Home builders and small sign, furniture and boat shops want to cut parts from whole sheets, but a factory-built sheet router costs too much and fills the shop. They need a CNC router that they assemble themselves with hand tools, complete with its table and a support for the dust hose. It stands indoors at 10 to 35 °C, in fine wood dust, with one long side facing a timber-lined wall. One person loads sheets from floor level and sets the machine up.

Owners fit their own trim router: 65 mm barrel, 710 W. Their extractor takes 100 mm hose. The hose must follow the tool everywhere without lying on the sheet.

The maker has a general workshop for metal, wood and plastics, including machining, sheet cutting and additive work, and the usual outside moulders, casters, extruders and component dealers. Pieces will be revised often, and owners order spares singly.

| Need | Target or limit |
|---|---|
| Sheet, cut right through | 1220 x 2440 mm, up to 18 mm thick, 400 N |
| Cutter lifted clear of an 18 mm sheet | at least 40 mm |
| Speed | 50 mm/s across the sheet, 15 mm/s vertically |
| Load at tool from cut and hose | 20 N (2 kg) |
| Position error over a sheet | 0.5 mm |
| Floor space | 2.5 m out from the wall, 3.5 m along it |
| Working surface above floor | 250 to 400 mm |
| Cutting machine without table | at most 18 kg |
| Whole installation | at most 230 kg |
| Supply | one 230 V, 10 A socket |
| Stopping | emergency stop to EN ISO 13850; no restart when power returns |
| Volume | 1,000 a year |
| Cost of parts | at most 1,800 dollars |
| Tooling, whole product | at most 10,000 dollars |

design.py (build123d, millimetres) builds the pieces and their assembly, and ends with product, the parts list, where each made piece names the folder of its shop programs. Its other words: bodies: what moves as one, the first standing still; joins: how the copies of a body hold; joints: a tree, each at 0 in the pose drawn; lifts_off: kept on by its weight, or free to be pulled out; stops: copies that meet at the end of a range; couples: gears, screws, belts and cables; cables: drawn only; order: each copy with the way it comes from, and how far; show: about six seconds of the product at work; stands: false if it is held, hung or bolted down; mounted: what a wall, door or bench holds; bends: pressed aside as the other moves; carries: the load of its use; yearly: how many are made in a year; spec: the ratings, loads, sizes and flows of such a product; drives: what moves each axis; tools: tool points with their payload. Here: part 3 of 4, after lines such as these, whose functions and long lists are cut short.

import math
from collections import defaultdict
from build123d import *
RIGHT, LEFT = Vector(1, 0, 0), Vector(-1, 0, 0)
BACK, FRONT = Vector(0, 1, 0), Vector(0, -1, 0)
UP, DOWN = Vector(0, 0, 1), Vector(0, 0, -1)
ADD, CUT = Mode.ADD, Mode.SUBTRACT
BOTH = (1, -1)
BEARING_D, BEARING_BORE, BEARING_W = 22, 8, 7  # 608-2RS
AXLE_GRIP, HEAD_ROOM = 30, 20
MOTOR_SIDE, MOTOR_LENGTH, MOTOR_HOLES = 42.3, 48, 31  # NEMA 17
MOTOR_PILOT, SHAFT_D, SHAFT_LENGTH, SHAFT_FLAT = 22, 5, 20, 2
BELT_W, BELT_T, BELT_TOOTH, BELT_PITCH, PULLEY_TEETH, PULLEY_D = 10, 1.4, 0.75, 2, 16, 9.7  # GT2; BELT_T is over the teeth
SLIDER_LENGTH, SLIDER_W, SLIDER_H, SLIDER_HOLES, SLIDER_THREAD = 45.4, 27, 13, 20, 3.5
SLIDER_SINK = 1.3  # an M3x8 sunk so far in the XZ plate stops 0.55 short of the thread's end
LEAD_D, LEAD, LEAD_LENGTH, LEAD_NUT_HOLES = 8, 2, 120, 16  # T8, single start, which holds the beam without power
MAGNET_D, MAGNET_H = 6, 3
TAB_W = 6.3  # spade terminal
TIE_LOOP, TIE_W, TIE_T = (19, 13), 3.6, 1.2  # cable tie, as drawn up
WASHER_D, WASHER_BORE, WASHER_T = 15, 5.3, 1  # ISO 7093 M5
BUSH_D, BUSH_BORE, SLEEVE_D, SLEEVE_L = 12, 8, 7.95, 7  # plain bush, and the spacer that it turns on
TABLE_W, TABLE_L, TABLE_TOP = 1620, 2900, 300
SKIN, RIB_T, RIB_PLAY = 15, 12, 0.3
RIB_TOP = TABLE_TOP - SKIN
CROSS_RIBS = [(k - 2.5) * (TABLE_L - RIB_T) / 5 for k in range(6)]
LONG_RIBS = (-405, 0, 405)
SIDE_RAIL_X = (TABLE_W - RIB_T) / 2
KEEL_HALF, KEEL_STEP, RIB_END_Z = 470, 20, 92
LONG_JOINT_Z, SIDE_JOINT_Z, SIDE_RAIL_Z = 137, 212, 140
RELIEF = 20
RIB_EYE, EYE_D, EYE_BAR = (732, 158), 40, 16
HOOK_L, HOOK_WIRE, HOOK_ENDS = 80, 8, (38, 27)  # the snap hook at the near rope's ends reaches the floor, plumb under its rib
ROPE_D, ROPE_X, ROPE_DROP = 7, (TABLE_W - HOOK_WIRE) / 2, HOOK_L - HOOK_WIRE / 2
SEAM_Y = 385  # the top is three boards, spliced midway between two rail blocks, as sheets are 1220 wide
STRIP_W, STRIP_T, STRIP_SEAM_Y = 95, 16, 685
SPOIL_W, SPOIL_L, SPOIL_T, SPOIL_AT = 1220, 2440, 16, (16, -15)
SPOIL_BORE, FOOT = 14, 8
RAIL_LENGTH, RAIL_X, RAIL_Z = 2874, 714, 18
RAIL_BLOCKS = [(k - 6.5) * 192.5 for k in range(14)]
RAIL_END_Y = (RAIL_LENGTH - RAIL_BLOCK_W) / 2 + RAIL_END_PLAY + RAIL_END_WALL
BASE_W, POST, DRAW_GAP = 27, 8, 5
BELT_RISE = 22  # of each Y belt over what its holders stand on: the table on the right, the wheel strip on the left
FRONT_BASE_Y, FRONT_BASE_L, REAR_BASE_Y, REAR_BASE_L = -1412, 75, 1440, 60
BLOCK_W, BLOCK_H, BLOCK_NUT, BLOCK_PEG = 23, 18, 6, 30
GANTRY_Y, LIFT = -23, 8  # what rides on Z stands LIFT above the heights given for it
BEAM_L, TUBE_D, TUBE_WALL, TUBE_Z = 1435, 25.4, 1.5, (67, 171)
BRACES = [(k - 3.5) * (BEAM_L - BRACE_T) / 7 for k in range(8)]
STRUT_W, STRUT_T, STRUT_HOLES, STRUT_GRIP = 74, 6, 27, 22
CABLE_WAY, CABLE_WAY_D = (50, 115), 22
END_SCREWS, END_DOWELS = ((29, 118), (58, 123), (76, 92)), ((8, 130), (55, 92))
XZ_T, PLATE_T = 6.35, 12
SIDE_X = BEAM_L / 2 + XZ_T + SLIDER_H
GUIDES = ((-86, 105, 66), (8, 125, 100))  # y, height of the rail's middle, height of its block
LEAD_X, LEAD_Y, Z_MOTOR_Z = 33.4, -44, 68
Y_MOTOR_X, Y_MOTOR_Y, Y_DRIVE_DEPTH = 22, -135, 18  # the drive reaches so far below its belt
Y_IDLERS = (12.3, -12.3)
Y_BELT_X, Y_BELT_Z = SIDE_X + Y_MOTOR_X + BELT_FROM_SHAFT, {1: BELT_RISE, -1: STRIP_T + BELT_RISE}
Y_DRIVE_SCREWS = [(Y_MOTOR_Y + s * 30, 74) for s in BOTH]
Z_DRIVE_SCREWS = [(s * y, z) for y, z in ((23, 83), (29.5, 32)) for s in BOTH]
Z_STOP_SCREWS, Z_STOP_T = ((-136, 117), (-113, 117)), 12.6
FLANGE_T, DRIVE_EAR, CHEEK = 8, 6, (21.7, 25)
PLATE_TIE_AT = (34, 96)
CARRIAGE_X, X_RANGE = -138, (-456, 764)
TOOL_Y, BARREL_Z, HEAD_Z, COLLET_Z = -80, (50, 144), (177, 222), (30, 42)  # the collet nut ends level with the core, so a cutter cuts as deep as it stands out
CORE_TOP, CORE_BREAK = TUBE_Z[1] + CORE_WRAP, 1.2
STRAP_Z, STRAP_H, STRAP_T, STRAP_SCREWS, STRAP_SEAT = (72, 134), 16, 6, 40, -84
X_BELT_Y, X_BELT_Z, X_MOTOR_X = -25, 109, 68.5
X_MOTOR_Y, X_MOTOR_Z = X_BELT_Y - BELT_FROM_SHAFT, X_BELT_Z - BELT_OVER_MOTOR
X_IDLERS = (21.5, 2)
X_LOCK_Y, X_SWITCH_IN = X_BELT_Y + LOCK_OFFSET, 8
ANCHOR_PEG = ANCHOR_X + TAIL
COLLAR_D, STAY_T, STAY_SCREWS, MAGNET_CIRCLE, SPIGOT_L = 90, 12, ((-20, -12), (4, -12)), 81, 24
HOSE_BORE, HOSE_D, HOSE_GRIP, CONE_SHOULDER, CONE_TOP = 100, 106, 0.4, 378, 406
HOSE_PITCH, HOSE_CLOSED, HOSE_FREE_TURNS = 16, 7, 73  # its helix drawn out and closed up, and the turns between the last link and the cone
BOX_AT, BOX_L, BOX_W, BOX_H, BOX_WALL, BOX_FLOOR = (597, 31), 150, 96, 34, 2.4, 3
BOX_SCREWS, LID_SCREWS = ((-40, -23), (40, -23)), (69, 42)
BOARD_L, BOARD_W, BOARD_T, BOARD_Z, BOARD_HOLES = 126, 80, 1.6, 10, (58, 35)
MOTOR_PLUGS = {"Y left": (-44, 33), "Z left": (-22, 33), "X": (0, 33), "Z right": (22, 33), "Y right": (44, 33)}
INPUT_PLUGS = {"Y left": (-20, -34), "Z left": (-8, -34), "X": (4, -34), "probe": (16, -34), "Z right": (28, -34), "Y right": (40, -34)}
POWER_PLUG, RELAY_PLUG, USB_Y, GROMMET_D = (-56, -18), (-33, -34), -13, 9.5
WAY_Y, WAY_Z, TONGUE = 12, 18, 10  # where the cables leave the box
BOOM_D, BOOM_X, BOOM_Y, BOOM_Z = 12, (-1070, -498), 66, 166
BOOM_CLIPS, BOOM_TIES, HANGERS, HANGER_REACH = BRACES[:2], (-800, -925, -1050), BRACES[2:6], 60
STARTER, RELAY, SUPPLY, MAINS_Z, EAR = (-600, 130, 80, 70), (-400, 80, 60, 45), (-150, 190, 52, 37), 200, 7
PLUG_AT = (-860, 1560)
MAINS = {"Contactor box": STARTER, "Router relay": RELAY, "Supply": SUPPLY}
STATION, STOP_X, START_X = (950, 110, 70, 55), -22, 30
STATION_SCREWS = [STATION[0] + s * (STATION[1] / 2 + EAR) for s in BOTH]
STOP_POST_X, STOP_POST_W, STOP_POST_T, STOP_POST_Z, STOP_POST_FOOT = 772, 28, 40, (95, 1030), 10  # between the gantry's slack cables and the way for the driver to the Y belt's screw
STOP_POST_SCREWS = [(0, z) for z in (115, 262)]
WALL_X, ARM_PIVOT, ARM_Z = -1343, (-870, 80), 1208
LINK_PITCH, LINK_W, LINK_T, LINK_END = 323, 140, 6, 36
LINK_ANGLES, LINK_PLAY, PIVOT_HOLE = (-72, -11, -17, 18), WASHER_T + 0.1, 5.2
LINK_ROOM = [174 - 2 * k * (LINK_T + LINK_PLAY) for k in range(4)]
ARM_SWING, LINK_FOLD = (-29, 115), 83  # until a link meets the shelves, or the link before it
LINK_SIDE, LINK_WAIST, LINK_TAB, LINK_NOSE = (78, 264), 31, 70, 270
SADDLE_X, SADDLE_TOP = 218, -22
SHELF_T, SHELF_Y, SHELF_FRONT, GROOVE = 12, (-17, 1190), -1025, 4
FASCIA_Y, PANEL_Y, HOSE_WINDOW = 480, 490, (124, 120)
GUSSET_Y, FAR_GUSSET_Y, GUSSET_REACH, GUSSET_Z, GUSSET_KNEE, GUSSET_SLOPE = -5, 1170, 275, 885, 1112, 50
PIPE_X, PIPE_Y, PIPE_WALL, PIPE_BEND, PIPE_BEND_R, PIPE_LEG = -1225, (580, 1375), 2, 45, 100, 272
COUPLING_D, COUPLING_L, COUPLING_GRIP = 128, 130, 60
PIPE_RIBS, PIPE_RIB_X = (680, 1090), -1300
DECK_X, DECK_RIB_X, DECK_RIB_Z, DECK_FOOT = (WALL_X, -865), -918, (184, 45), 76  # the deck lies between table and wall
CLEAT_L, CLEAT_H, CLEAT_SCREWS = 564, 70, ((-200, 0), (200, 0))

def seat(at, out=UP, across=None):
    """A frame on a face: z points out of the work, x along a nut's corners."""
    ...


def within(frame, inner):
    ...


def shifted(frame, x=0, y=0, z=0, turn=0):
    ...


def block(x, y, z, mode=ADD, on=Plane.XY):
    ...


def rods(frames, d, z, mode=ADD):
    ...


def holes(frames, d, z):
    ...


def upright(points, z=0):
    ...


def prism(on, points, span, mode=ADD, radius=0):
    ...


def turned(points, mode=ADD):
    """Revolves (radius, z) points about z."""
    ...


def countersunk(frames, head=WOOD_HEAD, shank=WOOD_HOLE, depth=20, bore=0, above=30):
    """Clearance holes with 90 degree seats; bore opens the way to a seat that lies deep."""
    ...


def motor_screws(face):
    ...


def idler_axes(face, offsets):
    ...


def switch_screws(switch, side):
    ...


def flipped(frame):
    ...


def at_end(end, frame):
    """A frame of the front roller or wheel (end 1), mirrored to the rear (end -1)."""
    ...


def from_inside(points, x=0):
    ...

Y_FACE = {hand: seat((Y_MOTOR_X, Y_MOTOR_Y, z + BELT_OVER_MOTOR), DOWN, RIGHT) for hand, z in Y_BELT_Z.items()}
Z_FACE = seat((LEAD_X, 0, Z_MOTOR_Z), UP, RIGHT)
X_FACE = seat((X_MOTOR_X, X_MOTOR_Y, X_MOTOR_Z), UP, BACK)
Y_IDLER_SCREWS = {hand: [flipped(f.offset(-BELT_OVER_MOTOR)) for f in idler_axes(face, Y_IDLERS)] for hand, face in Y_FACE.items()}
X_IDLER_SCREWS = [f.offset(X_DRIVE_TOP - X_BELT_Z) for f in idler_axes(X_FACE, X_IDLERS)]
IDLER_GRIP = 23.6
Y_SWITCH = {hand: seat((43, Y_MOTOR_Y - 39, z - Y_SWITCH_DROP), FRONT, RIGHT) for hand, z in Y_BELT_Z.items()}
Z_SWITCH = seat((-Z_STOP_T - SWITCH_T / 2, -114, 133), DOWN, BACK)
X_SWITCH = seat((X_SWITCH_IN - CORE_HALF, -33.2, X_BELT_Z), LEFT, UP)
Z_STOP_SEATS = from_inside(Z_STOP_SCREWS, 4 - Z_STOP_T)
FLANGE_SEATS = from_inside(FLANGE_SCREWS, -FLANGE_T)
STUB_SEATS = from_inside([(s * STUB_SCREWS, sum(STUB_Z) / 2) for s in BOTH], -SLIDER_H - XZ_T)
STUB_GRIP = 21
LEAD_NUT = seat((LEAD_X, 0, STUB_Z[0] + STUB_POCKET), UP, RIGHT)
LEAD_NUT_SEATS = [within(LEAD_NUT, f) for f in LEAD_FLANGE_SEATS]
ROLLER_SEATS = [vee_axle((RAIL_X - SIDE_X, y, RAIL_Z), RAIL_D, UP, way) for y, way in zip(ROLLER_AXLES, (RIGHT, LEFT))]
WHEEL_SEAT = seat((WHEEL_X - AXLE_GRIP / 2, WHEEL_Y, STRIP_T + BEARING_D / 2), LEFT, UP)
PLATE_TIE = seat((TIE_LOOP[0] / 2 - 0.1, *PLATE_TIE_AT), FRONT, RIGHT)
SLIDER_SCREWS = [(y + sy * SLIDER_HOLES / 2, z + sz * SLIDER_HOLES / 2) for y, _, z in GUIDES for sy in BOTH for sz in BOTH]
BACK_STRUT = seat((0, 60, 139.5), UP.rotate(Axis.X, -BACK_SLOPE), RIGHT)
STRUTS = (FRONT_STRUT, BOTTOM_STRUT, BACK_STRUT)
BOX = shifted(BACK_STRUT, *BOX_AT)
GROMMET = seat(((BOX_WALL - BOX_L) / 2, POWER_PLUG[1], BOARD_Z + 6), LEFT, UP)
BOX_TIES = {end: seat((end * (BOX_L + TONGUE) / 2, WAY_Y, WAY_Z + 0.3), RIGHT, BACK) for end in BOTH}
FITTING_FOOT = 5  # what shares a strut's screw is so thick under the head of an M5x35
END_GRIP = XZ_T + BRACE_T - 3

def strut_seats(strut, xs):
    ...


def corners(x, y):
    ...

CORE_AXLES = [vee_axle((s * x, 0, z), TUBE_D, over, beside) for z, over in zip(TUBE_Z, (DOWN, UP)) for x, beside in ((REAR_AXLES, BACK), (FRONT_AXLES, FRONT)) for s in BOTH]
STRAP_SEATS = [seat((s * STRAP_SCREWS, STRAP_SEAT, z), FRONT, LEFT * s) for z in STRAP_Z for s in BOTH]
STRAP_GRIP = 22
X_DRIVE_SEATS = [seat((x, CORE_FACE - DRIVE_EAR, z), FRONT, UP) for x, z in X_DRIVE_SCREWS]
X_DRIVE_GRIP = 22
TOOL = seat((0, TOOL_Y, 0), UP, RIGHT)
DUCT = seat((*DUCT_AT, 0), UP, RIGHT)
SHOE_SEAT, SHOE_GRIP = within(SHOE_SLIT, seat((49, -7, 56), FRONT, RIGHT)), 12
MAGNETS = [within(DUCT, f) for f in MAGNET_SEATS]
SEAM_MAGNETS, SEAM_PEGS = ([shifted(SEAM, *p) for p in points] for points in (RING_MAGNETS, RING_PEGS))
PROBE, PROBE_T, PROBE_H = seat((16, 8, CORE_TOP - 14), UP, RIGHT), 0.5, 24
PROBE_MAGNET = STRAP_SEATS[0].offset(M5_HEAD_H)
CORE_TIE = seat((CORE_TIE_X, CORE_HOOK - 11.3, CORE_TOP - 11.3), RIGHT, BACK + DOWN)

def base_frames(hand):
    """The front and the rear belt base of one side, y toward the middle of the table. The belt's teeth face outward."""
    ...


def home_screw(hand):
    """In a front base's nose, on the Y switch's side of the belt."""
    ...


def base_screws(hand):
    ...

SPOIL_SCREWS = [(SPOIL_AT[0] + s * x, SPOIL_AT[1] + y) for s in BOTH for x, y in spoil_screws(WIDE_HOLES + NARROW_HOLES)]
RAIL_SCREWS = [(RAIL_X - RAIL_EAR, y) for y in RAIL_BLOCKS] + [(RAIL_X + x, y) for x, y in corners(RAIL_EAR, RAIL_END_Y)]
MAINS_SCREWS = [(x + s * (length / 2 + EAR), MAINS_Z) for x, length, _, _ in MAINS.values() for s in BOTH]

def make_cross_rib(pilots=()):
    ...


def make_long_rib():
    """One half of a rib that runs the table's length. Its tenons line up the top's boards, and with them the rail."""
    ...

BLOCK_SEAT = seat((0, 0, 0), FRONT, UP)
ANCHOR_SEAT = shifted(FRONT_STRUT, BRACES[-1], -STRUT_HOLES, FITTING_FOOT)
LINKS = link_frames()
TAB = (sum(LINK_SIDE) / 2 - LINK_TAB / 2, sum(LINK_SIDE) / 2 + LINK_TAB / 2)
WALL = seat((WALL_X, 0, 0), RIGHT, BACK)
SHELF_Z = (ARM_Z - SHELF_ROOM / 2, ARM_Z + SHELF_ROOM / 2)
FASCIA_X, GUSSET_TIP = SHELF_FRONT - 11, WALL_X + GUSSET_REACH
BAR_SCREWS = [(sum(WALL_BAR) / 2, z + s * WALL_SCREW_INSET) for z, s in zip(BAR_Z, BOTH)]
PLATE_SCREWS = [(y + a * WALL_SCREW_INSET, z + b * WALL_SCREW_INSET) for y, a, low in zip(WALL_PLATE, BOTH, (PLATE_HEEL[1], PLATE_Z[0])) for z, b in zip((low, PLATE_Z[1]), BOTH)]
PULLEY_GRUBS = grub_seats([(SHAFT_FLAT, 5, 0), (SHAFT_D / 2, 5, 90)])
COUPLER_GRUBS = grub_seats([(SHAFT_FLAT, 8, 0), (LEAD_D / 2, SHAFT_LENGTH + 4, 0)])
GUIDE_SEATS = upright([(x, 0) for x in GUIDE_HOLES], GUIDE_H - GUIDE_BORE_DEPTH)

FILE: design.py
def make_hose_cuff():
    r, bore = HOSE_D / 2, HOSE_BORE / 2 - HOSE_GRIP
    with BuildPart() as cuff:
        turned([(bore, CONE_SHOULDER + 5), (r, CONE_SHOULDER + 5), (r, CONE_TOP - 6), (r + 2, CONE_TOP - 3), (r, CONE_TOP), (bore, CONE_TOP)])
    return cuff.part


def make_hose_clip():
    with BuildPart() as clip:
        rods([Plane.XY], HOSE_D + 1.6, (CONE_SHOULDER + 8, CONE_SHOULDER + 20))
        rods([seat((-HOSE_D / 2 - 4, 0, CONE_SHOULDER + 14), FRONT)], 9, (-12, 14))
        holes([Plane.XY], HOSE_D, (CONE_SHOULDER, CONE_TOP))
    return clip.part


PIPE_RUN = PIPE_Y[1] - PIPE_Y[0]
PIPE_OUT = BACK.rotate(Axis.X, -PIPE_BEND)


def make_wall_pipe():
    """Along y from the hose's end, then down toward the extractor."""
    with BuildPart() as pipe:
        with BuildLine() as path:
            FilletPolyline((0, 0, 0), BACK * PIPE_RUN, BACK * PIPE_RUN + PIPE_OUT * PIPE_LEG, radius=PIPE_BEND_R)
        with BuildSketch(Plane.XZ):
            Circle(HOSE_BORE / 2)
            Circle(HOSE_BORE / 2 - PIPE_WALL, mode=CUT)
        sweep(path=path.line)
    return pipe.part


def make_coupling():
    """Rubber, pushed over the pipe; it takes the extractor's own hose. z from the pipe's end."""
    r, bore, start = COUPLING_D / 2, HOSE_BORE / 2 - HOSE_GRIP, -COUPLING_GRIP
    outside = [(r - 4, 0), (r - 4, 22), (r + 4, 30), (r + 4, 58), (r - 2, 64), (r - 2, 84), (r + 2, 88), (r + 2, 100), (r - 6, 108), (r - 6, COUPLING_L)]
    with BuildPart() as coupling:
        turned([(bore, start), *[(x, start + z) for x, z in outside], (bore, start + COUPLING_L), (bore, 4), (bore - PIPE_WALL, 4), (bore - PIPE_WALL, 0), (bore, 0)])
    return coupling.part


def make_grommet():
    half = [(3, BOX_WALL / 2 + 1.5), (6.5, BOX_WALL / 2 + 1.5), (6.5, BOX_WALL / 2), (GROMMET_D / 2, BOX_WALL / 2)]
    with BuildPart() as grommet:
        turned(half + [(r, -z) for r, z in reversed(half)])
    return grommet.part


def make_cable_tie():
    """Drawn up, and cut off at its head; z along the cables."""
    with BuildPart() as tie:
        with BuildSketch():
            RectangleRounded(*[side + 2 * TIE_T for side in TIE_LOOP], 2 + TIE_T)
            with Locations((TIE_LOOP[0] / 2 + TIE_T, TIE_LOOP[1] / 2 - 1)):
                Rectangle(4, 4.5)
            RectangleRounded(*TIE_LOOP, 2, mode=CUT)
        extrude(amount=TIE_W / 2, both=True)
    return tie.part

def make_spade_lug():
    """Pushed onto the touch plate's tab."""
    with BuildPart() as lug:
        block((-3.8, 3.8), (-1.2, 1.2), (PROBE_H - 6, PROBE_H + 2))
        rods([Plane.XY], 4, (PROBE_H + 1, PROBE_H + 9))
        block((-TAB_W / 2, TAB_W / 2), (0.02 - PROBE_T / 2, PROBE_T / 2 - 0.02), (0, PROBE_H), CUT)
    return lug.part


def make_touch_plate():
    with BuildPart() as plate:
        block((-10, 10), (-PROBE_T / 2, PROBE_T / 2), (0, PROBE_H - 7))
        block((-TAB_W / 2, TAB_W / 2), (-PROBE_T / 2, PROBE_T / 2), (0, PROBE_H))
    return plate.part


def make_cased_unit(length, width, height):
    """A closed case with two screw ears; x along it."""
    with BuildPart() as case:
        with BuildSketch():
            RectangleRounded(length, width, 6)
        extrude(amount=height)
        chamfer(case.edges().group_by(Axis.Z)[-1], 2)
        block((-length / 2 - 2 * EAR, length / 2 + 2 * EAR), (-12, 12), (0, 3))
        countersunk(upright([(s * (length / 2 + EAR), 0) for s in BOTH], 3))
    return case.part


def make_stop_button():
    with BuildPart() as button:
        turned([(0, 0), (11, 0), (11, 12), (20, 14), (20, 20), (13, 25), (0, 26)])
    return button.part


def make_start_button():
    """Lies low in its guard ring."""
    with BuildPart() as button:
        turned([(0, 0), (14.5, 0), (14.5, 9), (12, 9), (12, 6), (0, 6)])
    return button.part


def make_snap_hook():
    """DIN 5299 C, along y from its wide end; its gate is the thinner side."""
    wide, narrow = ((d - HOOK_WIRE) / 2 for d in HOOK_ENDS)
    low, high = Vector(0, HOOK_ENDS[0] / 2), Vector(0, HOOK_L - HOOK_ENDS[1] / 2)
    lean = math.degrees(math.asin((wide - narrow) / (high - low).length))
    right, left = RIGHT.rotate(Axis.Z, lean), LEFT.rotate(Axis.Z, -lean)
    with BuildPart() as hook:
        for centre, r, start, turn in ((low, wide, left, 180 + 2 * lean), (high, narrow, right, 180 - 2 * lean)):
            with BuildSketch(seat(centre + start * r, UP.cross(start))) as wire:
                Circle(HOOK_WIRE / 2)
            revolve(wire.sketch, Axis(centre, UP), turn)
        for side, d in ((left, HOOK_WIRE), (right, HOOK_WIRE - 1)):
            a, b = low + side * wide, high + side * narrow
            rods([seat(a, b - a)], d, (0, (b - a).length))
    return hook.part


def make_mains_plug():
    with BuildPart() as plug:
        prism(Plane.XY, [(-18, 0), (18, 0), (18, 22), (6, 42), (-6, 42), (-18, 22)], (0, 20), radius=3)
        for x in (-7, 0, 7):
            block((x - 0.8, x + 0.8), (-17, 0), (7, 13))
    return plug.part


# ================================================================ assembly: places, bodies, joins and order
PLACES, BODIES = defaultdict(list), defaultdict(list, table=[])
JOINS, HINGES, COUPLES, BENDS, MOTORS = [], [], [], [], defaultdict(list)
FACE_DOWN = seat((0, 0, TABLE_TOP), DOWN, LEFT)
GANTRY = seat((0, GANTRY_Y, TABLE_TOP), UP, RIGHT)
BEAM = GANTRY.offset(LIFT)
CARRIAGE = shifted(BEAM, CARRIAGE_X)
MOTOR_TORQUE = 0.25  # N m at the drivers' 0.9 A; the catalogue's 0.55 needs 2 A
BELT_FORCE = MOTOR_TORQUE * 2000 * math.pi / (PULLEY_TEETH * BELT_PITCH)  # 49 N from one motor
SCREW_FORCE = MOTOR_TORQUE * 2000 * math.pi / LEAD * 0.3  # 236 N from one motor: a lead angle of 5 degrees and a friction of 0.2 pass 30%
RUNNING = 0.7  # the share of its stall force that a stepper is trusted with at these speeds


def listed(v):
    return [round(c, 4) for c in v]


def copy(piece, frame, body="table"):
    PLACES[piece].append(frame.location)
    BODIES[body].append(f"{piece}-{len(PLACES[piece])}")
    return BODIES[body][-1]


def put(names, way=UP, travel=80):
    return [{"put": [names] if isinstance(names, str) else list(names), "from": listed(way), "travel": travel}]


def threaded(name):
    return [{"put": [name], "in_place": "threaded"}]


def tie(frame, body, on):
    name = copy("Cable tie", frame, body)
    join(name, [on], "tie")
    return [{"put": [name], "in_place": "tied"}]


def group(name, steps, way=UP, travel=120):
    return [{"group": name, "steps": steps}, *put(f"@{name}", way, travel)]


def join(one, others, how):
    JOINS.extend([one, other, how] for other in others)


def by_way(pairs, travel):
    """One step for all the copies that come the same way."""
    ways = defaultdict(list)
    for name, way in pairs:
        ways[tuple(listed(way))].append(name)
    return [step for way, names in ways.items() for step in put(names, way, travel)]


def screws(piece, frames, body="table", travel=60):
    return by_way([(copy(piece, f, body), f.z_dir) for f in frames], travel)


def nuts(frames, grip, body="table", slot=False, piece="M5 lock nut", travel=30):
    return by_way([(copy(piece, flipped(f.offset(-grip)), body), f.x_dir if slot else -f.z_dir) for f in frames], travel)


def bolted(frames, grip, body):
    return screws("M5x30 screw", frames, body) + nuts(frames, grip, body)


def hinge(name, on, frame):
    HINGES.append({"name": name, "type": "hinge", "on": on, "moves": name, "at": listed(frame.origin), "axis": listed(frame.z_dir)})


def bearings(frames, body, joint, tracks, ways_out):
    """608 bearings on M8 bolts; each outer ring rolls on its track."""
    steps = []
    for frame, track, way_out in zip(frames, tracks, ways_out):
        name = f"bearing {len(PLACES['Bearing outer ring']) + 1}"
        ring = frame.offset(-(AXLE_GRIP + BEARING_W) / 2)
        rings = [copy("Bearing inner ring", ring, body), copy("Bearing outer ring", ring, name)]
        hinge(name, body, frame.offset(-AXLE_GRIP / 2))
        COUPLES.append({"follows": name, "drive": joint, "between": [track, rings[1]], "friction": True})
        steps.append({"put": rings, "path": [listed(frame.x_dir * -21), listed(way_out)]})
    return steps + nuts(frames, AXLE_GRIP, body, piece="M8 lock nut", travel=60) + screws("Axle bolt", frames, body)


def switch(frame, seats, body):
    names = [copy("Switch", frame, body), copy("Switch lever", frame, body)]
    return put(names, seats[0].z_dir, 40) + screws("Switch screw", seats, body, 30), names[1]


def stepper(name, face, turn, body, joint):
    case, rotor = copy("Motor", shifted(face, turn=turn), body), copy("Rotor", face, name)
    hinge(name, body, face)
    MOTORS[joint].append([case, rotor])
    return put([case, rotor])


def belt_drive(name, face, turn, idlers, idler_screws, body, joint, belt, loop_piece):
    """Motor, pulley and idlers in a printed drive, which winds itself along a fixed belt."""
    motor = stepper(f"{name} rotor", face, turn, body, joint)
    pulley = copy("Pulley", face, f"{name} rotor")
    motor += put(pulley, face.z_dir, 30) + screws("Grub screw", [within(face, f) for f in PULLEY_GRUBS], f"{name} rotor", 25)
    loop = copy(loop_piece, face, body)
    sense = face.y_dir.dot(RIGHT if joint == "X" else BACK)
    COUPLES.append({"follows": f"{name} rotor", "drive": joint, "ratio": round(sense) * 360 / (PULLEY_TEETH * BELT_PITCH), "between": [pulley, belt], "belt": loop})
    steps = group(f"{name} motor", motor, -face.z_dir) + screws("M3x10 screw", motor_screws(face), body)
    for k, axis in enumerate(idler_axes(face, idlers), 1):
        idler = copy("Idler", axis, f"{name} idler {k}")
        hinge(f"{name} idler {k}", body, axis)
        COUPLES.append({"follows": f"{name} idler {k}", "drive": joint, "between": [idler, belt], "friction": True})
        steps += put(idler, face.x_dir, 40)
    return steps + nuts(idler_screws, IDLER_GRIP, body) + screws("M5x30 screw", idler_screws, body)


def belt_block(frame, wall, body, way):
    """A belt's end block, drawn toward a wall by its screw."""
    piece = copy("Belt block", frame, body)
    screw = within(frame, BLOCK_SEAT)
    steps = group(piece.lower(), put(piece) + nuts([screw], BLOCK_NUT, body, slot=True), way)
    return steps + screws("M5x30 screw", [screw.offset(wall + DRAW_GAP)], body)


def lengthwise(x, end):
    return seat((x, 0, 0), RIGHT * end, BACK * end)


def splice(x, halves):
    inward = LEFT if x > 0 or x < -TABLE_W / 2 else RIGHT
    name = copy("Splice", seat(Vector(x, 0, (RIB_TOP + SIDE_RAIL_Z) / 2) + inward * RIB_T / 2, inward, BACK))
    join(name, halves, "glue")
    return name


def deck():
    walls = [seat((WALL_X, (a + b) / 2, RIB_TOP - CLEAT_H / 2), RIGHT, BACK) for a, b in zip(CROSS_RIBS[::2], CROSS_RIBS[1::2])]
    cleats = [copy("Deck cleat", wall) for wall in walls]
    steps = put(cleats, RIGHT) + screws("Wall screw", [within(wall, f) for wall in walls for f in upright(CLEAT_SCREWS, SHELF_T)])
    halves = [copy("Long rib", lengthwise(DECK_RIB_X, end)) for end in (-1, 1)]
    ribs = [copy("Deck rib", seat((0, y, 0), FRONT, RIGHT)) for y in CROSS_RIBS]
    tops = [copy("Deck top", shifted(FACE_DOWN, 0, y)) for y in (-TABLE_L / 2, 0)]
    for half, top, under, ledge in zip(halves, tops, (ribs[:3], ribs[3:]), (cleats[:2], cleats[1:])):
        join(half, under, "glue")
        join(top, [half, *under, *ledge], "glue")
    return steps + put(halves[0]) + put(halves[1]) + put(ribs, UP, 320) + put(splice(DECK_RIB_X, halves), UP, 160) + put(tops[0]) + put(tops[1])


def table():
    steps, rails = [], {}
    for end in BOTH:
        names = [copy("Long rib", lengthwise(x, end)) for x in LONG_RIBS]
        rails.update({(x, end): name for x, name in zip(LONG_RIBS, names)})
        steps += put(names, UP, 320)
    ribs = [copy("Cross rib" if y < CROSS_RIBS[-1] else "Rear rib", seat((0, y, 0), FRONT, RIGHT)) for y in CROSS_RIBS]
    steps += put(ribs, UP, 320)
    for end in BOTH:
        names = [copy("Side rail", lengthwise(s * SIDE_RAIL_X, end)) for s in BOTH]
        rails.update({(s * SIDE_RAIL_X, end): name for s, name in zip(BOTH, names)})
        steps += put(names, UP, 200)
    for (x, end), name in rails.items():
        join(name, ribs[3:] if end > 0 else ribs[:3], "glue")
    steps += put([splice(x, [rails[x, end] for end in BOTH]) for x in (*LONG_RIBS, SIDE_RAIL_X, -SIDE_RAIL_X)], UP, 160)
    tops = [copy(piece, FACE_DOWN) for piece in ("Front top", "Middle top", "Rear top")]
    for k, (top, ends) in enumerate(zip(tops, ((-1,), BOTH, (1,)))):
        join(top, ribs[2 * k:2 * k + 2] + [name for (_, end), name in rails.items() if end in ends], "glue")
    bays = (-SIDE_RAIL_X, *LONG_RIBS, SIDE_RAIL_X)
    seams = [[copy("Splice", seat(((a + b) / 2, y, RIB_TOP), DOWN, RIGHT)) for a, b in zip(bays, bays[1:])] for y in (-SEAM_Y, SEAM_Y)]
    for top, under in zip(tops, (seams[0], seams[0] + seams[1], seams[1])):
        join(top, under, "glue")
    steps += group("middle top", put(tops[1]) + put(seams[0] + seams[1], DOWN)) + put(tops[::2])
    surface = Plane.XY.offset(TABLE_TOP)
    for piece, under in (("Front strip", tops), ("Rear strip", tops[2:])):
        name = copy(piece, surface)
        join(name, under, "glue")
        steps += put(name)
    steps += put([copy(piece, shifted(surface, *SPOIL_AT, turn=turn)) for piece in ("Wide spoilboard", "Narrow spoilboard") for turn in (0, 180)])
    clips = [copy("Rail block", shifted(surface, RAIL_X, y)) for y in RAIL_BLOCKS]
    clips += [copy("Rail end", shifted(surface, RAIL_X, s * RAIL_END_Y, turn=90 - s * 90)) for s in BOTH]
    bases = [copy(f"{end} base {side}", frame) for hand, side in ((1, "right"), (-1, "left")) for end, frame in zip(("Front", "Rear"), base_frames(hand))]
    steps += put(clips + bases)
    steps += screws("Wood screw 4x20", upright(SPOIL_SCREWS + RAIL_SCREWS + base_screws(1), TABLE_TOP + FOOT) + upright(base_screws(-1), TABLE_TOP + STRIP_T + FOOT))
    steps += screws("Home screw", [within(base_frames(hand)[0], home_screw(hand)) for hand in BOTH], travel=30)
    rail = copy("Y rail", seat((RAIL_X, 0, TABLE_TOP + RAIL_Z), BACK))
    join(rail, clips[:len(RAIL_BLOCKS)], "snap")
    return steps + put(rail)


def y_belts():
    steps = []
    for hand in BOTH:
        for base in base_frames(hand):
            steps += belt_block(shifted(base, 0, POST + DRAW_GAP, BELT_RISE), POST, "table", UP)
        belt = copy("Y belt", seat((hand * Y_BELT_X, (FRONT_BASE_Y + REAR_BASE_Y) / 2, TABLE_TOP + Y_BELT_Z[hand]), UP, RIGHT * hand))
        steps += threaded(belt) + threaded(f"Y belt loop-{len(PLACES['Y belt'])}")
    return steps


def on_side(hand, frame):
    """A frame of the right side assembly (hand 1), mirrored for the left (hand -1)."""
    way = lambda v: Vector(hand * v.X, v.Y, v.Z)
    return Plane(GANTRY.origin + way(frame.origin + RIGHT * SIDE_X), way(frame.x_dir), way(frame.z_dir))


def side_assembly(hand):
    side, k = ("Right", 1) if hand > 0 else ("Left", 2)
    at = lambda frame: on_side(hand, frame)
    each = lambda frames: [at(f) for f in frames]
    out, own, screw_line = RIGHT * hand, shifted(GANTRY, hand * SIDE_X), seat((0, LEAD_Y, 0), UP, RIGHT)
    lifted = lambda frame: at(within(Plane.XY.offset(LIFT), frame))
    steps = put(copy("Side plate", within(own, Plane.YZ.offset(min(hand, 0) * PLATE_T)), "gantry"))
    for y, rail_z, block_z in GUIDES:
        rail = at(seat((0, y, rail_z), LEFT, UP))
        steps += put(copy("Z rail", rail, "gantry"), -out) + screws("Wood screw 3x12", [within(rail, f) for f in GUIDE_SEATS], "gantry")
        steps += put(copy("Z block", shifted(rail, block_z + LIFT - rail_z), "beam"), UP, 200)

    drive = put(copy(f"{side} Y drive", own, "gantry"))
    drive += belt_drive(f"Y {side.lower()}", at(Y_FACE[hand]), 0, Y_IDLERS, each(Y_IDLER_SCREWS[hand]), "gantry", "Y", f"Y belt-{k}", "Y belt loop")
    more, lever = switch(at(Y_SWITCH[hand]), each(switch_screws(Y_SWITCH[hand], 1)), "gantry")
    BENDS.append([lever, f"Home screw-{k}"])
    steps += group(f"{side} Y drive".lower(), drive + more, out) + bolted(each(from_inside(Y_DRIVE_SCREWS)), PLATE_T + DRIVE_EAR, "gantry")

    steps += put(copy(f"{side} Z stop", own, "gantry"), -out) + bolted(each(Z_STOP_SEATS), Z_STOP_T - 4 + PLATE_T, "gantry")
    more, lever = switch(at(Z_SWITCH), each(switch_screws(Z_SWITCH, -1)), "gantry")
    steps += more + put(copy("Z drive", at(screw_line), "gantry"), out)
    steps += bolted([at(within(screw_line, f)) for f in from_inside(Z_DRIVE_SCREWS)], PLATE_T + DRIVE_EAR, "gantry")

    plate = copy(f"{side} XZ plate", seat(own.origin - out * SLIDER_H + UP * LIFT, -out, FRONT * hand), "beam")
    BENDS.append([lever, plate])
    dowels = [copy("Dowel", lifted(f), "beam") for f in from_inside(END_DOWELS, -SLIDER_H)]
    join(plate, dowels, "press")
    steps += group(plate.lower(), put(plate) + put(dowels, -out, 30), -out, 80)
    steps += screws("M3x8 countersunk screw", [lifted(f) for f in from_inside(SLIDER_SCREWS, SLIDER_SINK - SLIDER_H - XZ_T)], "beam")

    rotor, face = f"Z {side.lower()} rotor", at(within(screw_line, Z_FACE))
    stub_seats = [lifted(within(screw_line, f)) for f in STUB_SEATS]
    nut, screw = copy("Lead nut", lifted(within(screw_line, LEAD_NUT)), "beam"), copy("Lead screw", face.offset(SHAFT_LENGTH), rotor)
    stub = put(copy("Z stub", lifted(screw_line), "beam")) + nuts(stub_seats, STUB_GRIP, "beam", slot=True) + put(nut, DOWN, 30)
    stub += screws("Lead nut screw", [lifted(within(screw_line, f)) for f in LEAD_NUT_SEATS], "beam") + put(screw, DOWN, 130)
    steps += group(f"{side} stub".lower(), stub, out) + screws("M5x30 countersunk screw", stub_seats, "beam")
    motor = stepper(rotor, face, 90 * hand, "gantry", "Z") + put(copy("Coupler", face, rotor))
    grubs = [within(face, f) for f in COUPLER_GRUBS]
    steps += group(f"{side} Z motor".lower(), motor + screws("Grub screw", grubs[:1], rotor, 25), DOWN)
    steps += screws("M3x10 screw", motor_screws(face), "gantry", 150) + screws("Grub screw", grubs[1:], rotor, 40)
    COUPLES.append({"follows": rotor, "drive": "Z", "ratio": -360 / LEAD, "between": [screw, nut], "unit": True})

    for end, where in ((1, "Front"), (-1, "Rear")):
        piece, seats, track = (f"{where} roller", ROLLER_SEATS, "Y rail-1") if hand > 0 else (f"{where} wheel bracket", [WHEEL_SEAT], "Front strip-1")
        truck = put(copy(piece, own, "gantry")) + bearings([at(at_end(end, f)) for f in seats], "gantry", "Y", [track] * 2, [DOWN * 40] * 2)
        steps += group(piece.lower(), truck, FRONT * end) + bolted([at(at_end(end, f)) for f in FLANGE_SEATS], FLANGE_T + PLATE_T, "gantry")
    return steps


def end_seats(hand):
    return [within(BEAM, seat((hand * (BEAM_L / 2 + XZ_T), y, z), RIGHT * hand, BACK)) for y, z in END_SCREWS]


def beam():
    each = lambda frames: [within(BEAM, f) for f in frames]
    tubes = [copy("X tube", within(BEAM, seat((0, 0, z), RIGHT)), "beam") for z in TUBE_Z]
    steps = put(tubes)
    for x in sorted(BRACES, key=abs):
        hand, last = (1 if x > 0 else -1), x in (BRACES[0], BRACES[-1])
        brace = copy(("Right end brace" if x > 0 else "Left end brace") if last else "Brace", shifted(BEAM, x), "beam")
        join(brace, tubes, "clamp")
        seats = [shifted(f, turn=180 * (x == BRACES[-1])) for strut in STRUTS for f in strut_seats(strut, [x])]
        filled = put(brace) + nuts(each(seats), STRUT_GRIP, "beam", slot=True)
        steps += group(brace.lower(), filled + (nuts(end_seats(hand), END_GRIP, "beam") if last else []), RIGHT * hand, round(BEAM_L / 2 - abs(x)) + 40)

    front, bottom, back = each(STRUTS)
    steps += put(copy("Strut", front, "beam"), front.z_dir) + screws("M5x30 screw", strut_seats(front, BRACES)[:-1], "beam")
    steps += put(copy("Strut", bottom, "beam"), DOWN) + screws("M5x30 screw", strut_seats(bottom, BRACES), "beam")

    box, normal = within(BEAM, BOX), back.z_dir
    on_box = lambda points, z: [within(box, f) for f in upright(points, z)]
    clips = [copy("Boom clip", shifted(back, x), "beam") for x in BOOM_CLIPS]
    hangers = [copy("Cable hanger", shifted(back, x), "beam") for x in HANGERS]
    shared = strut_seats(back.offset(FITTING_FOOT), BOOM_CLIPS) + strut_seats(back.offset(FITTING_FOOT), HANGERS)[::2]
    plain = strut_seats(back, HANGERS)[1::2] + strut_seats(back, [x for x in BRACES if x not in BOOM_CLIPS + HANGERS])
    rear = put(copy("Back strut", back, "beam")) + put(copy("Control box", box, "beam"), normal)
    rear += screws("M5x20 screw", on_box(BOX_SCREWS, BOX_FLOOR), "beam") + nuts(on_box(BOX_SCREWS, 0), STRUT_T, "beam")
    rear += put(copy("Grommet", within(box, GROMMET), "beam"), LEFT, 20)
    rear += put(copy("Controller board", box.offset(BOARD_Z), "beam"), normal) + screws("Tapping screw", on_box(corners(*BOARD_HOLES), BOARD_Z + BOARD_T), "beam")
    rear += put(copy("Box lid", box.offset(BOX_H), "beam"), normal) + screws("Tapping screw", on_box(corners(*LID_SCREWS), BOX_H + BOX_WALL), "beam")
    return steps + group("back", rear, normal) + screws("M5x30 screw", plain, "beam") + put(clips + hangers, normal) + screws("M5x35 screw", shared, "beam")


def magnets(frames, holder, facing=()):
    """Glued into a piece of the carriage, and drawn to those that they face."""
    names = [copy("Magnet", within(CARRIAGE, f), "carriage") for f in frames]
    join(holder, names, "glue")
    JOINS.extend([name, other, "magnet"] for name, other in zip(names, facing))
    return names


def carriage():
    at = lambda frame: within(CARRIAGE, frame)
    each = lambda frames: [at(f) for f in frames]
    core = copy("Core", CARRIAGE, "carriage")
    steps = put(core) + nuts(each(STRAP_SEATS), STRAP_GRIP, "carriage", slot=True) + nuts(each(X_DRIVE_SEATS), X_DRIVE_GRIP, "carriage")
    steps += bearings(each(CORE_AXLES), "carriage", "X", ["X tube-1"] * 4 + ["X tube-2"] * 4, [RIGHT * 60, LEFT * 60] * 4)
    more, lever = switch(at(X_SWITCH), each(switch_screws(X_SWITCH, 1)), "carriage")
    BENDS.append([lever, "Belt block-1"])
    drive = put(copy("X drive", CARRIAGE, "carriage")) + belt_drive("X", at(X_FACE), 180, X_IDLERS, each(X_IDLER_SCREWS), "carriage", "X", "X belt-1", "X belt loop")
    steps += more + group("x drive", drive, RIGHT) + screws("M5x30 screw", each(X_DRIVE_SEATS), "carriage")

    tool = at(TOOL)
    barrel, head, spindle = copy("Router barrel", tool, "carriage"), copy("Router head", tool, "carriage"), copy("Router spindle", tool, "spindle")
    straps = [copy("Tool strap", CARRIAGE.offset(z), "carriage") for z in STRAP_Z]
    collet, cutter = copy("Collet", tool, "spindle"), copy("Cutter", tool, "spindle")
    stay, shoe, ring, brush = (copy(piece, CARRIAGE, "carriage") for piece in ("Duct stay", "Dust shoe", "Brush ring", "Brush"))
    in_stay, in_shoe = magnets([f.offset(-MAGNET_H) for f in MAGNETS], stay), magnets(SEAM_MAGNETS, shoe)
    in_ring = magnets([f.offset(-MAGNET_H) for f in SEAM_MAGNETS], ring, in_shoe)
    hinge("spindle", "carriage", tool.offset(BARREL_Z[0]))
    join(barrel, [*straps, shoe], "clamp")
    join(brush, [ring], "glue")
    join(collet, [cutter], "clamp")
    strap_screws = screws("M5x30 screw", each(STRAP_SEATS), "carriage")
    steps += put([barrel, head, spindle, collet], FRONT) + put(cutter, DOWN) + put(straps, FRONT) + strap_screws
    steps += group("shoe", put(shoe) + put(in_shoe, DOWN) + nuts([at(SHOE_SEAT)], SHOE_GRIP, "carriage"), DOWN, 220) + screws("M5x20 screw", [at(SHOE_SEAT)], "carriage")
    steps += group("brush ring", put(ring) + put(in_ring) + put(brush, DOWN), DOWN, 50)
    steps += put(stay) + screws("Wood screw 4x20", each(upright(STAY_SCREWS, CORE_TOP + FOOT)), "carriage") + put(in_stay)
    probe, lug, ground = copy("Touch plate", at(PROBE), "carriage"), copy("Spade lug", at(PROBE), "carriage"), copy("Ground magnet", at(PROBE_MAGNET), "carriage")
    join(probe, [core], "rests")
    join(lug, [probe], "press")
    join(ground, strap_screws[0]["put"][:1], "magnet")
    return steps + put(probe) + put(lug) + put(ground, FRONT)


def gantry():
    steps = beam() + group("carriage", carriage(), LEFT, 800)
    for hand, name in ((1, "right side"), (-1, "left side")):
        steps += group(name, side_assembly(hand), RIGHT * hand) + screws("M5x30 screw", end_seats(hand), "beam")
    start = -BEAM_L / 2 + DRAW_GAP
    more = belt_block(within(BEAM, seat((start, X_LOCK_Y, X_BELT_Z), UP, FRONT)), XZ_T, "beam", FRONT)
    more += [{"put": [copy("Belt anchor", BEAM, "beam")], "path": [listed(LEFT * 12), listed(FRONT * 80)]}] + screws("M5x35 screw", [within(BEAM, ANCHOR_SEAT)], "beam")
    belt = copy("X belt", within(BEAM, seat(((start + BLOCK_PEG + ANCHOR_PEG) / 2, X_BELT_Y, X_BELT_Z), UP, BACK)), "beam")
    boom = copy("Cord boom", within(BEAM, seat((sum(BOOM_X) / 2, BOOM_Y, BOOM_Z), RIGHT)), "beam")
    join(boom, ["Boom clip-1", "Boom clip-2"], "glue")
    return steps + more + threaded(belt) + threaded("X belt loop-1") + put(boom, LEFT, 300)


def hose_end():
    duct = within(CARRIAGE, DUCT)
    cone, cuff, clip = (copy(piece, duct, "carriage") for piece in ("Dust cone", "Hose cuff", "Hose clip"))
    in_cone = magnets(MAGNETS, cone, [f"Magnet-{k + 1}" for k in range(len(MAGNETS))])
    join(cuff, [cone, clip], "clamp")
    return group("cone", put(clip) + put(cuff) + put(cone, DOWN) + put(in_cone, DOWN))


def mains():
    rib = seat((0, TABLE_L / 2, 0), BACK, LEFT)
    steps = put([copy(piece, shifted(rib, -x, MAINS_Z)) for piece, (x, *_) in MAINS.items()], BACK)
    steps += screws("Wood screw 4x12", [shifted(rib, -x, z, 3) for x, z in MAINS_SCREWS])
    return steps + put(copy("Mains plug", seat((*PLUG_AT, 0), UP, BACK)))


def stop_posts():
    """One against each end of the table, at the open side's corner; the stop button is the upper one."""
    steps, grip = [], STOP_POST_FOOT + RIB_T + WASHER_T
    for end in (-1, 1):
        post = seat((STOP_POST_X, end * TABLE_L / 2, 0), BACK * end, LEFT * end)
        station = shifted(post, 0, STATION[0], STOP_POST_T, turn=-90)
        lid = station.offset(STATION[3])
        seats = [shifted(post, x, z, STOP_POST_FOOT) for x, z in STOP_POST_SCREWS]
        steps += put(copy("Stop post", post), post.z_dir) + screws("M5x30 screw", seats)
        steps += by_way([(copy("M5 washer", f.offset(-grip)), -f.z_dir) for f in seats], 30) + nuts(seats, grip)
        steps += put([copy("Stop station", station), copy("Stop button", shifted(lid, STOP_X)), copy("Start button", shifted(lid, START_X))], post.z_dir)
        steps += screws("Wood screw 4x12", [shifted(post, 0, z, STOP_POST_T + 3) for z in STATION_SCREWS])
    return steps


def wall_pipe(ribs):
    """Slides through its ribs from the rear; the hose's cuff is clamped to its front end."""
    mouth = seat((PIPE_X, PIPE_Y[0], ARM_Z), FRONT, LEFT)
    pipe = copy("Wall pipe", Plane(mouth.origin))
    cuff, clip = (copy(piece, mouth.offset(-CONE_TOP)) for piece in ("Hose cuff", "Hose clip"))
    coupling = copy("Coupling", seat(mouth.origin + BACK * PIPE_RUN + PIPE_OUT * PIPE_LEG, PIPE_OUT, RIGHT))
    join(pipe, ribs, "glue")
    join(cuff, [pipe, clip], "clamp")
    join(coupling, [pipe], "press")
    return put(pipe, BACK, PIPE_RUN) + group("wall cuff", put(clip) + put(cuff, FRONT), FRONT, 40) + put(coupling, PIPE_OUT)


def hose_arm():
    bar, plate = copy("Wall bar", WALL), copy("Wall plate", WALL)
    steps = put([bar, plate], RIGHT) + screws("Wall screw", [within(WALL, f) for f in upright(BAR_SCREWS + PLATE_SCREWS, SHELF_T)])
    low, top = copy("Low shelf", Plane.XY.offset(SHELF_Z[0] - SHELF_T)), copy("Top shelf", seat((0, 0, SHELF_Z[1] + SHELF_T), DOWN, RIGHT))
    fascia, panel = copy("Fascia", Plane.YZ.offset(FASCIA_X - SHELF_T / 2)), copy("End panel", Plane.XZ.offset(-PANEL_Y - SHELF_T / 2))
    gusset, far_gusset = (copy(piece, seat((0, y - SHELF_T / 2, 0), BACK, LEFT)) for piece, y in (("Gusset", GUSSET_Y), ("Far gusset", FAR_GUSSET_Y)))
    ribs = [copy("Pipe rib", Plane.XZ.offset(-y - SHELF_T / 2)) for y in PIPE_RIBS]
    for shelf in (top, low):
        join(shelf, [bar, plate, fascia, panel, gusset, *ribs], "glue")
    join(gusset, [bar], "glue")
    join(far_gusset, [plate, low], "glue")
    box = put(low) + put(fascia) + put(ribs) + wall_pipe(ribs) + put(panel) + put(gusset, FRONT) + put(top) + put(far_gusset, DOWN)
    steps += group("shelves", box, RIGHT)
    before = "table"
    for k, (frame, room) in enumerate(zip(LINKS, LINK_ROOM)):
        body, last = f"hose link {k + 1}", k == len(LINKS) - 1
        under = copy("End link bottom" if last else "Link plate", frame.offset(-room / 2 - LINK_T), body)
        over = copy("End link top" if last else "Link plate", frame.offset(room / 2), body)
        sides = [copy(f"Link side {k + 1}", within(frame, Plane.XZ.offset(s * (LINK_W - LINK_T) / 2)), body) for s in BOTH]
        for side in sides:
            join(side, [under, over], "glue")
        swing = [s * LINK_FOLD - LINK_ANGLES[k] + LINK_ANGLES[k - 1] for s in (-1, 1)] if k else ARM_SWING
        HINGES.append({"name": body, "type": "hinge", "on": before, "moves": body, "at": listed(frame.origin), "axis": [0, 0, 1], "range": swing})
        # Each pivot screw is drawn tight on a spacer, so that only the bush turns; washers spread its clamp on the board.
        inside = [seat(frame.origin + way * room / 2, -way) for way in (UP, DOWN)]
        bushes = [copy("Pivot bush", f.offset(-LINK_T), body) for f in inside]
        link = put(under) + put(sides)
        if not last:
            saddle = copy(f"Hose saddle {k + 1}", within(frame, Plane.YZ.offset(SADDLE_X)), body)
            join(saddle, [under, *sides], "glue")
            link += put(saddle, UP, 200)
        for bush, holder in zip(bushes, (over, under)):
            join(bush, [holder], "glue")
        steps += group(body, link + put(over) + put(bushes[0], UP, 20) + put(bushes[1], DOWN, 20), frame.x_dir)
        # The first link lies outside the shelves, so its spacers come last, under the nuts.
        board, outward = (LINK_T, 1) if k else (SHELF_T, -1)
        grip = SLEEVE_L + 2 * WASHER_T + board
        spacer, washers = (SLEEVE_L, (grip, SLEEVE_L + WASHER_T)) if k else (grip, (WASHER_T, grip - SLEEVE_L))
        heads = [f.offset(SLEEVE_L + WASHER_T - LINK_T - LINK_PLAY if k else LINK_PLAY + SHELF_T + WASHER_T) for f in inside]
        steps += put([copy("M5 washer", f.offset(-washers[1]), before) for f in heads], frame.x_dir, 60)
        steps += by_way([(copy("Pivot spacer", f.offset(-spacer), before), f.z_dir * outward) for f in heads], 20)
        steps += by_way([(copy("M5 washer", f.offset(-washers[0]), before), -f.z_dir * outward) for f in heads], 30)
        steps += screws("M5x25 screw" if k else "M5x30 screw", heads, before, 40) + nuts(heads, grip, before)
        before = body
    return steps


def cable_ties():
    steps = tie(within(CARRIAGE, CORE_TIE), "carriage", "Core-1")
    for k, hand in enumerate(BOTH, 1):
        steps += tie(on_side(hand, PLATE_TIE), "gantry", f"Side plate-{k}") + tie(within(within(BEAM, BOX), BOX_TIES[hand]), "beam", "Control box-1")
    for x in BOOM_TIES:
        steps += tie(within(BEAM, seat((x, BOOM_Y + (TIE_LOOP[0] - BOOM_D) / 2, BOOM_Z), RIGHT, BACK)), "beam", "Cord boom-1")
    return steps


ORDER = table() + deck() + group("gantry", gantry(), UP, 300) + y_belts() + mains() + stop_posts() + cable_ties() + hose_end() + hose_arm()
ORDER += put(copy("Snap hook", seat((ROPE_X, CROSS_RIBS[2], 0), RIGHT, BACK)), RIGHT)

# ================================================================ cables
def run(body, frame, *points):
    return [[body, listed(frame.from_local_coords(p))] for p in points]


def cable(d, way, finish="black rubber"):
    return {"d": d, "finish": finish, "through": way}


def from_board(plug, end, lane):
    """Up from a plug, and out over the tongue at the box's right (1) or left (-1) end, where they are tied in two rows of four."""
    row, place = divmod(lane, 4)
    y, z = WAY_Y + (place - 1.5) * 4.2 * (-1) ** row, WAY_Z + 2.1 + 3 * row
    over = [(*plug, BOARD_Z + BOARD_T + 1), (*plug, BOARD_Z + 8), (plug[0] + end * 8, plug[1] + (y - plug[1]) * 0.3, z + 6)]
    return run("beam", within(BEAM, BOX), *over, (end * 62, y, z + 4), (end * BOX_L / 2, y, z), (end * (BOX_L / 2 + TONGUE), y, z))


def through_braces(lane):
    """Round the back strut's lower edge, and leftward through the braces."""
    y, z = tuple(Vector(CABLE_WAY) + RIGHT.rotate(Axis.Z, 72 * lane) * 6)[:2]
    return run("beam", BEAM, (470 - 6 * lane, 112, 128), (440 - 6 * lane, 104, 104), (390, y + 18, z - 8), *[(x + s * 12, y, z) for x in BRACES[5:0:-1] for s in BOTH], (-580, y + 22, z - 12), (-620 - 5 * lane, 108, 102))


def side_cables(hand):
    """Motors and switches of one side: a slack loop behind the side plate, through its tie, and along its outer face."""
    side = "right" if hand > 0 else "left"
    plate, belt = on_side(hand, Plane.XY), Y_BELT_Z[hand]
    ends = {
        ("Z", 4, -4.5): [(20, 12, 84), (31, 10, 55), (LEAD_X, 4, 31), (LEAD_X, -8, 25), (LEAD_X, LEAD_Y + 25, 25)],
        ("Y", 4, -0.5): [(34, 4, 90), (62, -40, 80), (66, -100, belt + 54), (60, Y_MOTOR_Y + 6, belt + 56), (47.2, Y_MOTOR_Y, belt + 56)],
        ("Y", 2.5, 2.7): [(38, 6, 92), (63, -36, 74), (65, -110, belt + 30), (62, -152, belt + 20), (54, -163, belt + 8), (51, -162, belt - 2.5)],
        ("Z", 2.5, 5.2): [(34, 4, 99), (60, -40, 89), (44, -90, 120), (24, -122, 150), (6, -127, 160), (-11, -124, 157), (-15.7, -122, 146)],
    }
    found = []
    for lane, ((axis, d, rise), last) in enumerate(ends.items()):
        plug = (MOTOR_PLUGS if d == 4 else INPUT_PLUGS)[f"{axis} {side}"]
        lead = from_board(plug, hand, lane) + (through_braces(lane) if hand < 0 else [])
        lead += run("beam", BEAM, (hand * 708, 118 + 3 * lane, 134 - 3 * lane))
        tied = [(PLATE_T + 2.2, PLATE_TIE_AT[0] + along, PLATE_TIE_AT[1] + rise) for along in (7, -7)]
        loop = [(-2, 150 + 3 * lane, 134 - 3 * lane), (12, 162 + 3 * lane, 100), (18, 112, 84 + rise)]
        lead += [["gantry", listed(plate.origin + Vector(hand * x, y, z))] for x, y, z in loop + tied + last]
        found.append(cable(d, lead))
    return found


ON_BACK = within(BEAM, BACK_STRUT)
BUNDLE = ((-5.8, 7), (-0.2, 4), (3.1, 2.5), (5.4, 2), (7.5, 2))  # the carriage's cables side by side: place and diameter


def in_hangers(lane, *xs):
    return run("beam", ON_BACK, *[(x, 42 + BUNDLE[lane][0], 12) for x in xs])


def to_carriage(lane):
    """A rolling loop in the hangers, through the core's tie, and over its top."""
    across, d = BUNDLE[lane]
    lead = in_hangers(lane, 20, -110, -290, -330, -350) + run("beam", BEAM, (-390, 98 + across, 156), (-345, 88 + across, 186))
    lead += run("carriage", CARRIAGE, (-110, 66 + across, 198)) + run("carriage", within(CARRIAGE, CORE_TIE), *[(across, d / 2, along) for along in (-7, 7)])
    return lead + run("carriage", CARRIAGE, (10 + across, 40 + across, 232), (-18 + 5 * lane, 34, 284), (-30 + 5 * lane, -4, 318 - 4 * lane), (-48 + 6 * lane, -34, 294))


def along_boom(lane):
    """Tied along the boom, down in a loop long enough for the whole of Y, and along the deck to its rear edge."""
    tied = [(x, BOOM_Y + 9.5, BOOM_Z - 3.5 + 6.5 * lane) for x in BOOM_TIES]
    lead = run("beam", BEAM, (-700, BOOM_Y + 18, BOOM_Z - 10 + 12 * lane), *tied, (BOOM_X[0] - 12, BOOM_Y + 8, BOOM_Z - 5 + 6.5 * lane), (BOOM_X[0] - 48, BOOM_Y - 20, BOOM_Z - 30))
    lying = [(-1027, -302), (-1030, -435), (-1160, -459), (-1201, -339), (-1125, -141), (-1141, 86), (-1212, 316), (-1227, 658), (-971, 853), (-967, 1105), (-1015, 1245), (-1050, 1335), (-1066, 1400)]
    rear = TABLE_L / 2
    way = [(-1140, -50, 395), (-1099, -175, 335), *[(x, y, TABLE_TOP + 5) for x, y in lying], (-1070, rear, TABLE_TOP + 6), (-1050, rear + 35, 270), (-900, rear + 30, 130)]
    return lead + run("table", shifted(Plane.XY, 5 * lane, 5 * lane), *way)


def hose():
    """The concertina hose, from the wall pipe through the links to the cone, and its wire helix. Between the last link and the cone it hangs closed up."""
    way = run("table", Plane.XY, (PIPE_X, PIPE_Y[0], ARM_Z), (PIPE_X + 2, PANEL_Y - 20, ARM_Z), (-1170, 330, ARM_Z), (-1020, 230, ARM_Z), (-890, 115, ARM_Z))
    for k, frame in enumerate(LINKS):
        way += run(f"hose link {k + 1}", frame, (LINK_SIDE[0], 0, 0), (TAB[1], 0, 0))
    free = way[-1:] + run("hose link 4", LINKS[-1], (268, 0, -52), (305, 8, -124), (322, 25, -190))
    free += run("carriage", within(CARRIAGE, DUCT), (300, -62, 624), (195, -42, 570), (78, -21, 533), (10, -2, 468), (0, 0, CONE_TOP))
    way += free[1:]
    centre, hanging = (Spline(*[Vector(at) for _, at in stops[::-1]]) for stops in (way, free))
    opening = 2 * (hanging.length / HOSE_FREE_TURNS - HOSE_CLOSED) / HOSE_FREE_TURNS
    core, helix, side, reach = [], [], RIGHT, 0
    while reach < centre.length:
        k, at, along = len(helix), centre @ (reach / centre.length), centre % (reach / centre.length)
        body = min(way, key=lambda stop: (Vector(stop[1]) - at).length)[0]
        side = (side - along * side.dot(along)).normalized()
        if k % 40 == 0 and centre.length - reach > 40:
            core.append([body, listed(at)])
        helix.append([body, listed(at + side.rotate(Axis((0, 0, 0), along), 72 * k) * (HOSE_BORE / 2 + 1))])
        reach += (HOSE_CLOSED + opening * min(k / 5, HOSE_FREE_TURNS)) / 5
    return [cable(d, points, "#b9b7bc plastic") for d, points in ((HOSE_BORE, core + way[:1]), (HOSE_D - HOSE_BORE, helix))]


def lifting_loop(rib):
    """A rope through a cross rib's eye and the side rail, by which the table is hoisted; its ends hang down to their knot."""
    out = TABLE_W / 2
    half = [(ROPE_X, 0, ROPE_DROP), (out + 5, 5, RIB_END_Z), (out + 10, 7, SIDE_RAIL_Z - 15), (out + 14, 10, SIDE_JOINT_Z - 36), (out, 11, SIDE_JOINT_Z - RELIEF / 2),
            (out - 30, 11, SIDE_JOINT_Z - 12), (RIB_EYE[0] + 6, 14, RIB_EYE[1] + 16)]
    return cable(ROPE_D, run("table", shifted(Plane.XY, 0, rib), *half, (RIB_EYE[0], 0, RIB_EYE[1] + 13), *[(x, -y, z) for x, y, z in half[::-1]]), "black fabric")


def carriage_cables():
    """The X motor, the X switch, and the probe's two leads; the touch plate's hangs in a loop, so that it reaches under the cutter."""
    on = lambda *points: run("carriage", CARRIAGE, *points)
    plug = Vector(X_MOTOR_X, X_MOTOR_Y - MOTOR_SIDE / 2 - 4, X_MOTOR_Z - MOTOR_LENGTH + 5)
    bore = X_SWITCH.origin.Y - 1
    motor = on((0, -28, 240), (50, -42, 205), (82, -66, 150), (82, -92, 110), (76, -102, 66), plug + FRONT * 13, plug)
    home = on((3, -30, 250), (3, -36, 200), (3, -38, 150), (2, -36, 120), *[(x, bore, X_BELT_Z) for x in (-9, -30, X_SWITCH.origin.X + 13.5)])
    plate = on((12, -24, 262), (52, -50, 212), (60, -68, 168), (68, -64, 152), (72, -56, 176), (56, -30, 228), (28, 0, 256), (17, 7, 246), PROBE.offset(PROBE_H + 9).origin)
    ground = on((14, -30, 256), (46, -54, 206), (54, -84, 140), (44, -108, 96), (22, -126, 72), (34, -120, 70), *[PROBE_MAGNET.offset(z).origin for z in (16, MAGNET_H)])
    leads = [("black", MOTOR_PLUGS["X"], motor), ("black", INPUT_PLUGS["X"], home), ("dark red", INPUT_PLUGS["probe"], plate), ("dark red", INPUT_PLUGS["probe"], ground)]
    return [cable(BUNDLE[lane][1], from_board(plug, -1, 3 + lane) + in_hangers(lane, 400, 300, 200, 100) + to_carriage(lane) + end, f"{colour} rubber") for lane, (colour, plug, end) in enumerate(leads, 1)]


def behind(*points):
    return run("table", Plane.XY, *[(x, TABLE_L / 2 + 22, z) for x, z in points])


def station_cords():
    """From the contactor's coil along the rear rib, under the other cords: one to the rear stop post, and one through the cross ribs' eyes to the front post.
    Each climbs its post's outer face."""
    x, rear = STARTER[0] + 30, TABLE_L / 2
    face, eye = rear + STOP_POST_T, RIB_EYE[1] - 14
    climb = [(STOP_POST_X, face + out, z) for out, z in ((8, 300), (8, 520), (8, 740), (17, 810), (27, 868), (27, STATION[0] - STATION[1] / 2))]
    through = [(RIB_EYE[0] - 8, rear + 16, eye - 1), *[(RIB_EYE[0], y, eye) for y in CROSS_RIBS[::-1]], (RIB_EYE[0] + 2, -rear - 22, eye + 1)]
    to_rear = [(700, rear + 34, 120), (748, rear + 48, 160), (770, rear + 51, 225), *climb]
    to_front = [(670, rear + 22, 104), *through, (746, -rear - 50, 172), (764, -rear - 56, 225), *[(a, -b, c) for a, b, c in climb]]
    along = [(x + 4, rear + 36, 120), (x + 60, rear + 42, 64), (SUPPLY[0], rear + 30, 50), (300, rear + 22, 62)]
    return [cable(6, behind((x + 10 * lane, MAINS_Z - STARTER[2] / 2)) + run("table", shifted(Plane.XY, 10 * lane, 0, -8 * lane), *along) + run("table", Plane.XY, *way))
            for lane, way in enumerate((to_rear, to_front))]


def earth_lead():
    """From the contactor box's earth stud, up the wall and into the wall box, to the clip that holds the hose's bared helix."""
    x, wall, shelf = STARTER[0] - 30, WALL_X + 3, SHELF_Z[0] + 8
    lead = behind((x, MAINS_Z + STARTER[2] / 2), (x - 20, 268), (x - 160, 276))
    way = [(wall + 110, 1500, 276), (wall + 12, 1520, 330), *[(wall, 1520, z) for z in (500, 750, 980)], (wall + 4, 1440, 1090), (wall + 20, 1240, shelf), *[(wall + 24, y, shelf) for y in (1140, 1000, 860, 760, 690)]]
    clip = [(PIPE_X - HOSE_D / 2 - out, PIPE_Y[0] + back, ARM_Z - down) for out, back, down in ((32, 36, 36), (1, 14, 0))]
    return cable(3, lead + run("table", Plane.XY, *way, *clip), "#7a9a2c plastic")


def supply_cables():
    """Plug to contactor; contactor to supply, and through the relay to the router. One four-core cord takes 24 V from the relay's box to the board, and brings the relay's signal back."""
    (inlet, outlet), (relay_in, relay_out), (supply_in, supply_out) = ((x - length / 2, x + length / 2) for x, length, _, _ in (STARTER, RELAY, SUPPLY))
    x, y = PLUG_AT
    above, below = MAINS_Z + STARTER[2] / 2, MAINS_Z - RELAY[2] / 2
    mains_cord = behind((inlet, MAINS_Z), (inlet - 65, MAINS_Z - 20)) + run("table", Plane.XY, (x + 10, y - 40, 50), (x - 150, y - 40, 10), (x - 110, y, 10), (x - 42, y, 10))
    to_relay = behind((outlet, MAINS_Z), (outlet + 48, MAINS_Z - 4), (relay_in, MAINS_Z))
    to_supply = behind((outlet - 30, above), (outlet - 10, above + 34), (RELAY[0], above + 30), (supply_in - 60, MAINS_Z + 30), (supply_in, MAINS_Z + 8))
    from_supply = behind((supply_out, MAINS_Z), (supply_out + 35, MAINS_Z - 6), (supply_out + 40, 150), (SUPPLY[0], 125), (relay_out + 60, MAINS_Z - 25), (relay_out, MAINS_Z - 8))
    to_router = behind((RELAY[0] - 18, below), (RELAY[0] - 34, 130), (STARTER[0], 118)) + along_boom(1)[::-1]
    to_router += run("beam", ON_BACK, (-600, 40, 20), *[(x, 55, 12) for x in (-400, -300, -100, 0, 40)], (66, 52, 26), (56, 40, 20), (36, 36, 12)) + to_carriage(0)
    to_router += run("carriage", CARRIAGE, (-34, -52, 284), (-20, TOOL_Y + 20, HEAD_Z[1] + 26))
    to_board = run("beam", within(BEAM, BOX), *[GROMMET.offset(z).origin for z in (-14, -4, 4, 16)]) + through_braces(4) + along_boom(0)
    to_board += behind((STARTER[0], 85), (RELAY[0] - 10, 105), (RELAY[0] + 18, below))
    top = BOARD_Z + BOARD_T
    signal = run("beam", within(BEAM, BOX), (*RELAY_PLUG, top + 1), (*RELAY_PLUG, top + 9), (-44, -34, top + 16), (-58, -31, top + 11), (-65, -23, top + 6), GROMMET.offset(-3).origin) + to_board[2:]
    return [cable(7, way) for way in (mains_cord, to_relay, to_supply, to_router)] + [cable(6, from_supply), cable(6, to_board), cable(2.5, signal), *station_cords(), earth_lead()]


def copies(piece, shape):
    return [place * shape for place in PLACES[piece]]


if __name__ == "__main__":
    peg_inset = POST + DRAW_GAP + BLOCK_PEG
    assembly = Compound(children=[
        *copies("Cross rib", make_cross_rib()),  # Cross rib
        *copies("Long rib", make_long_rib()),  # Long rib
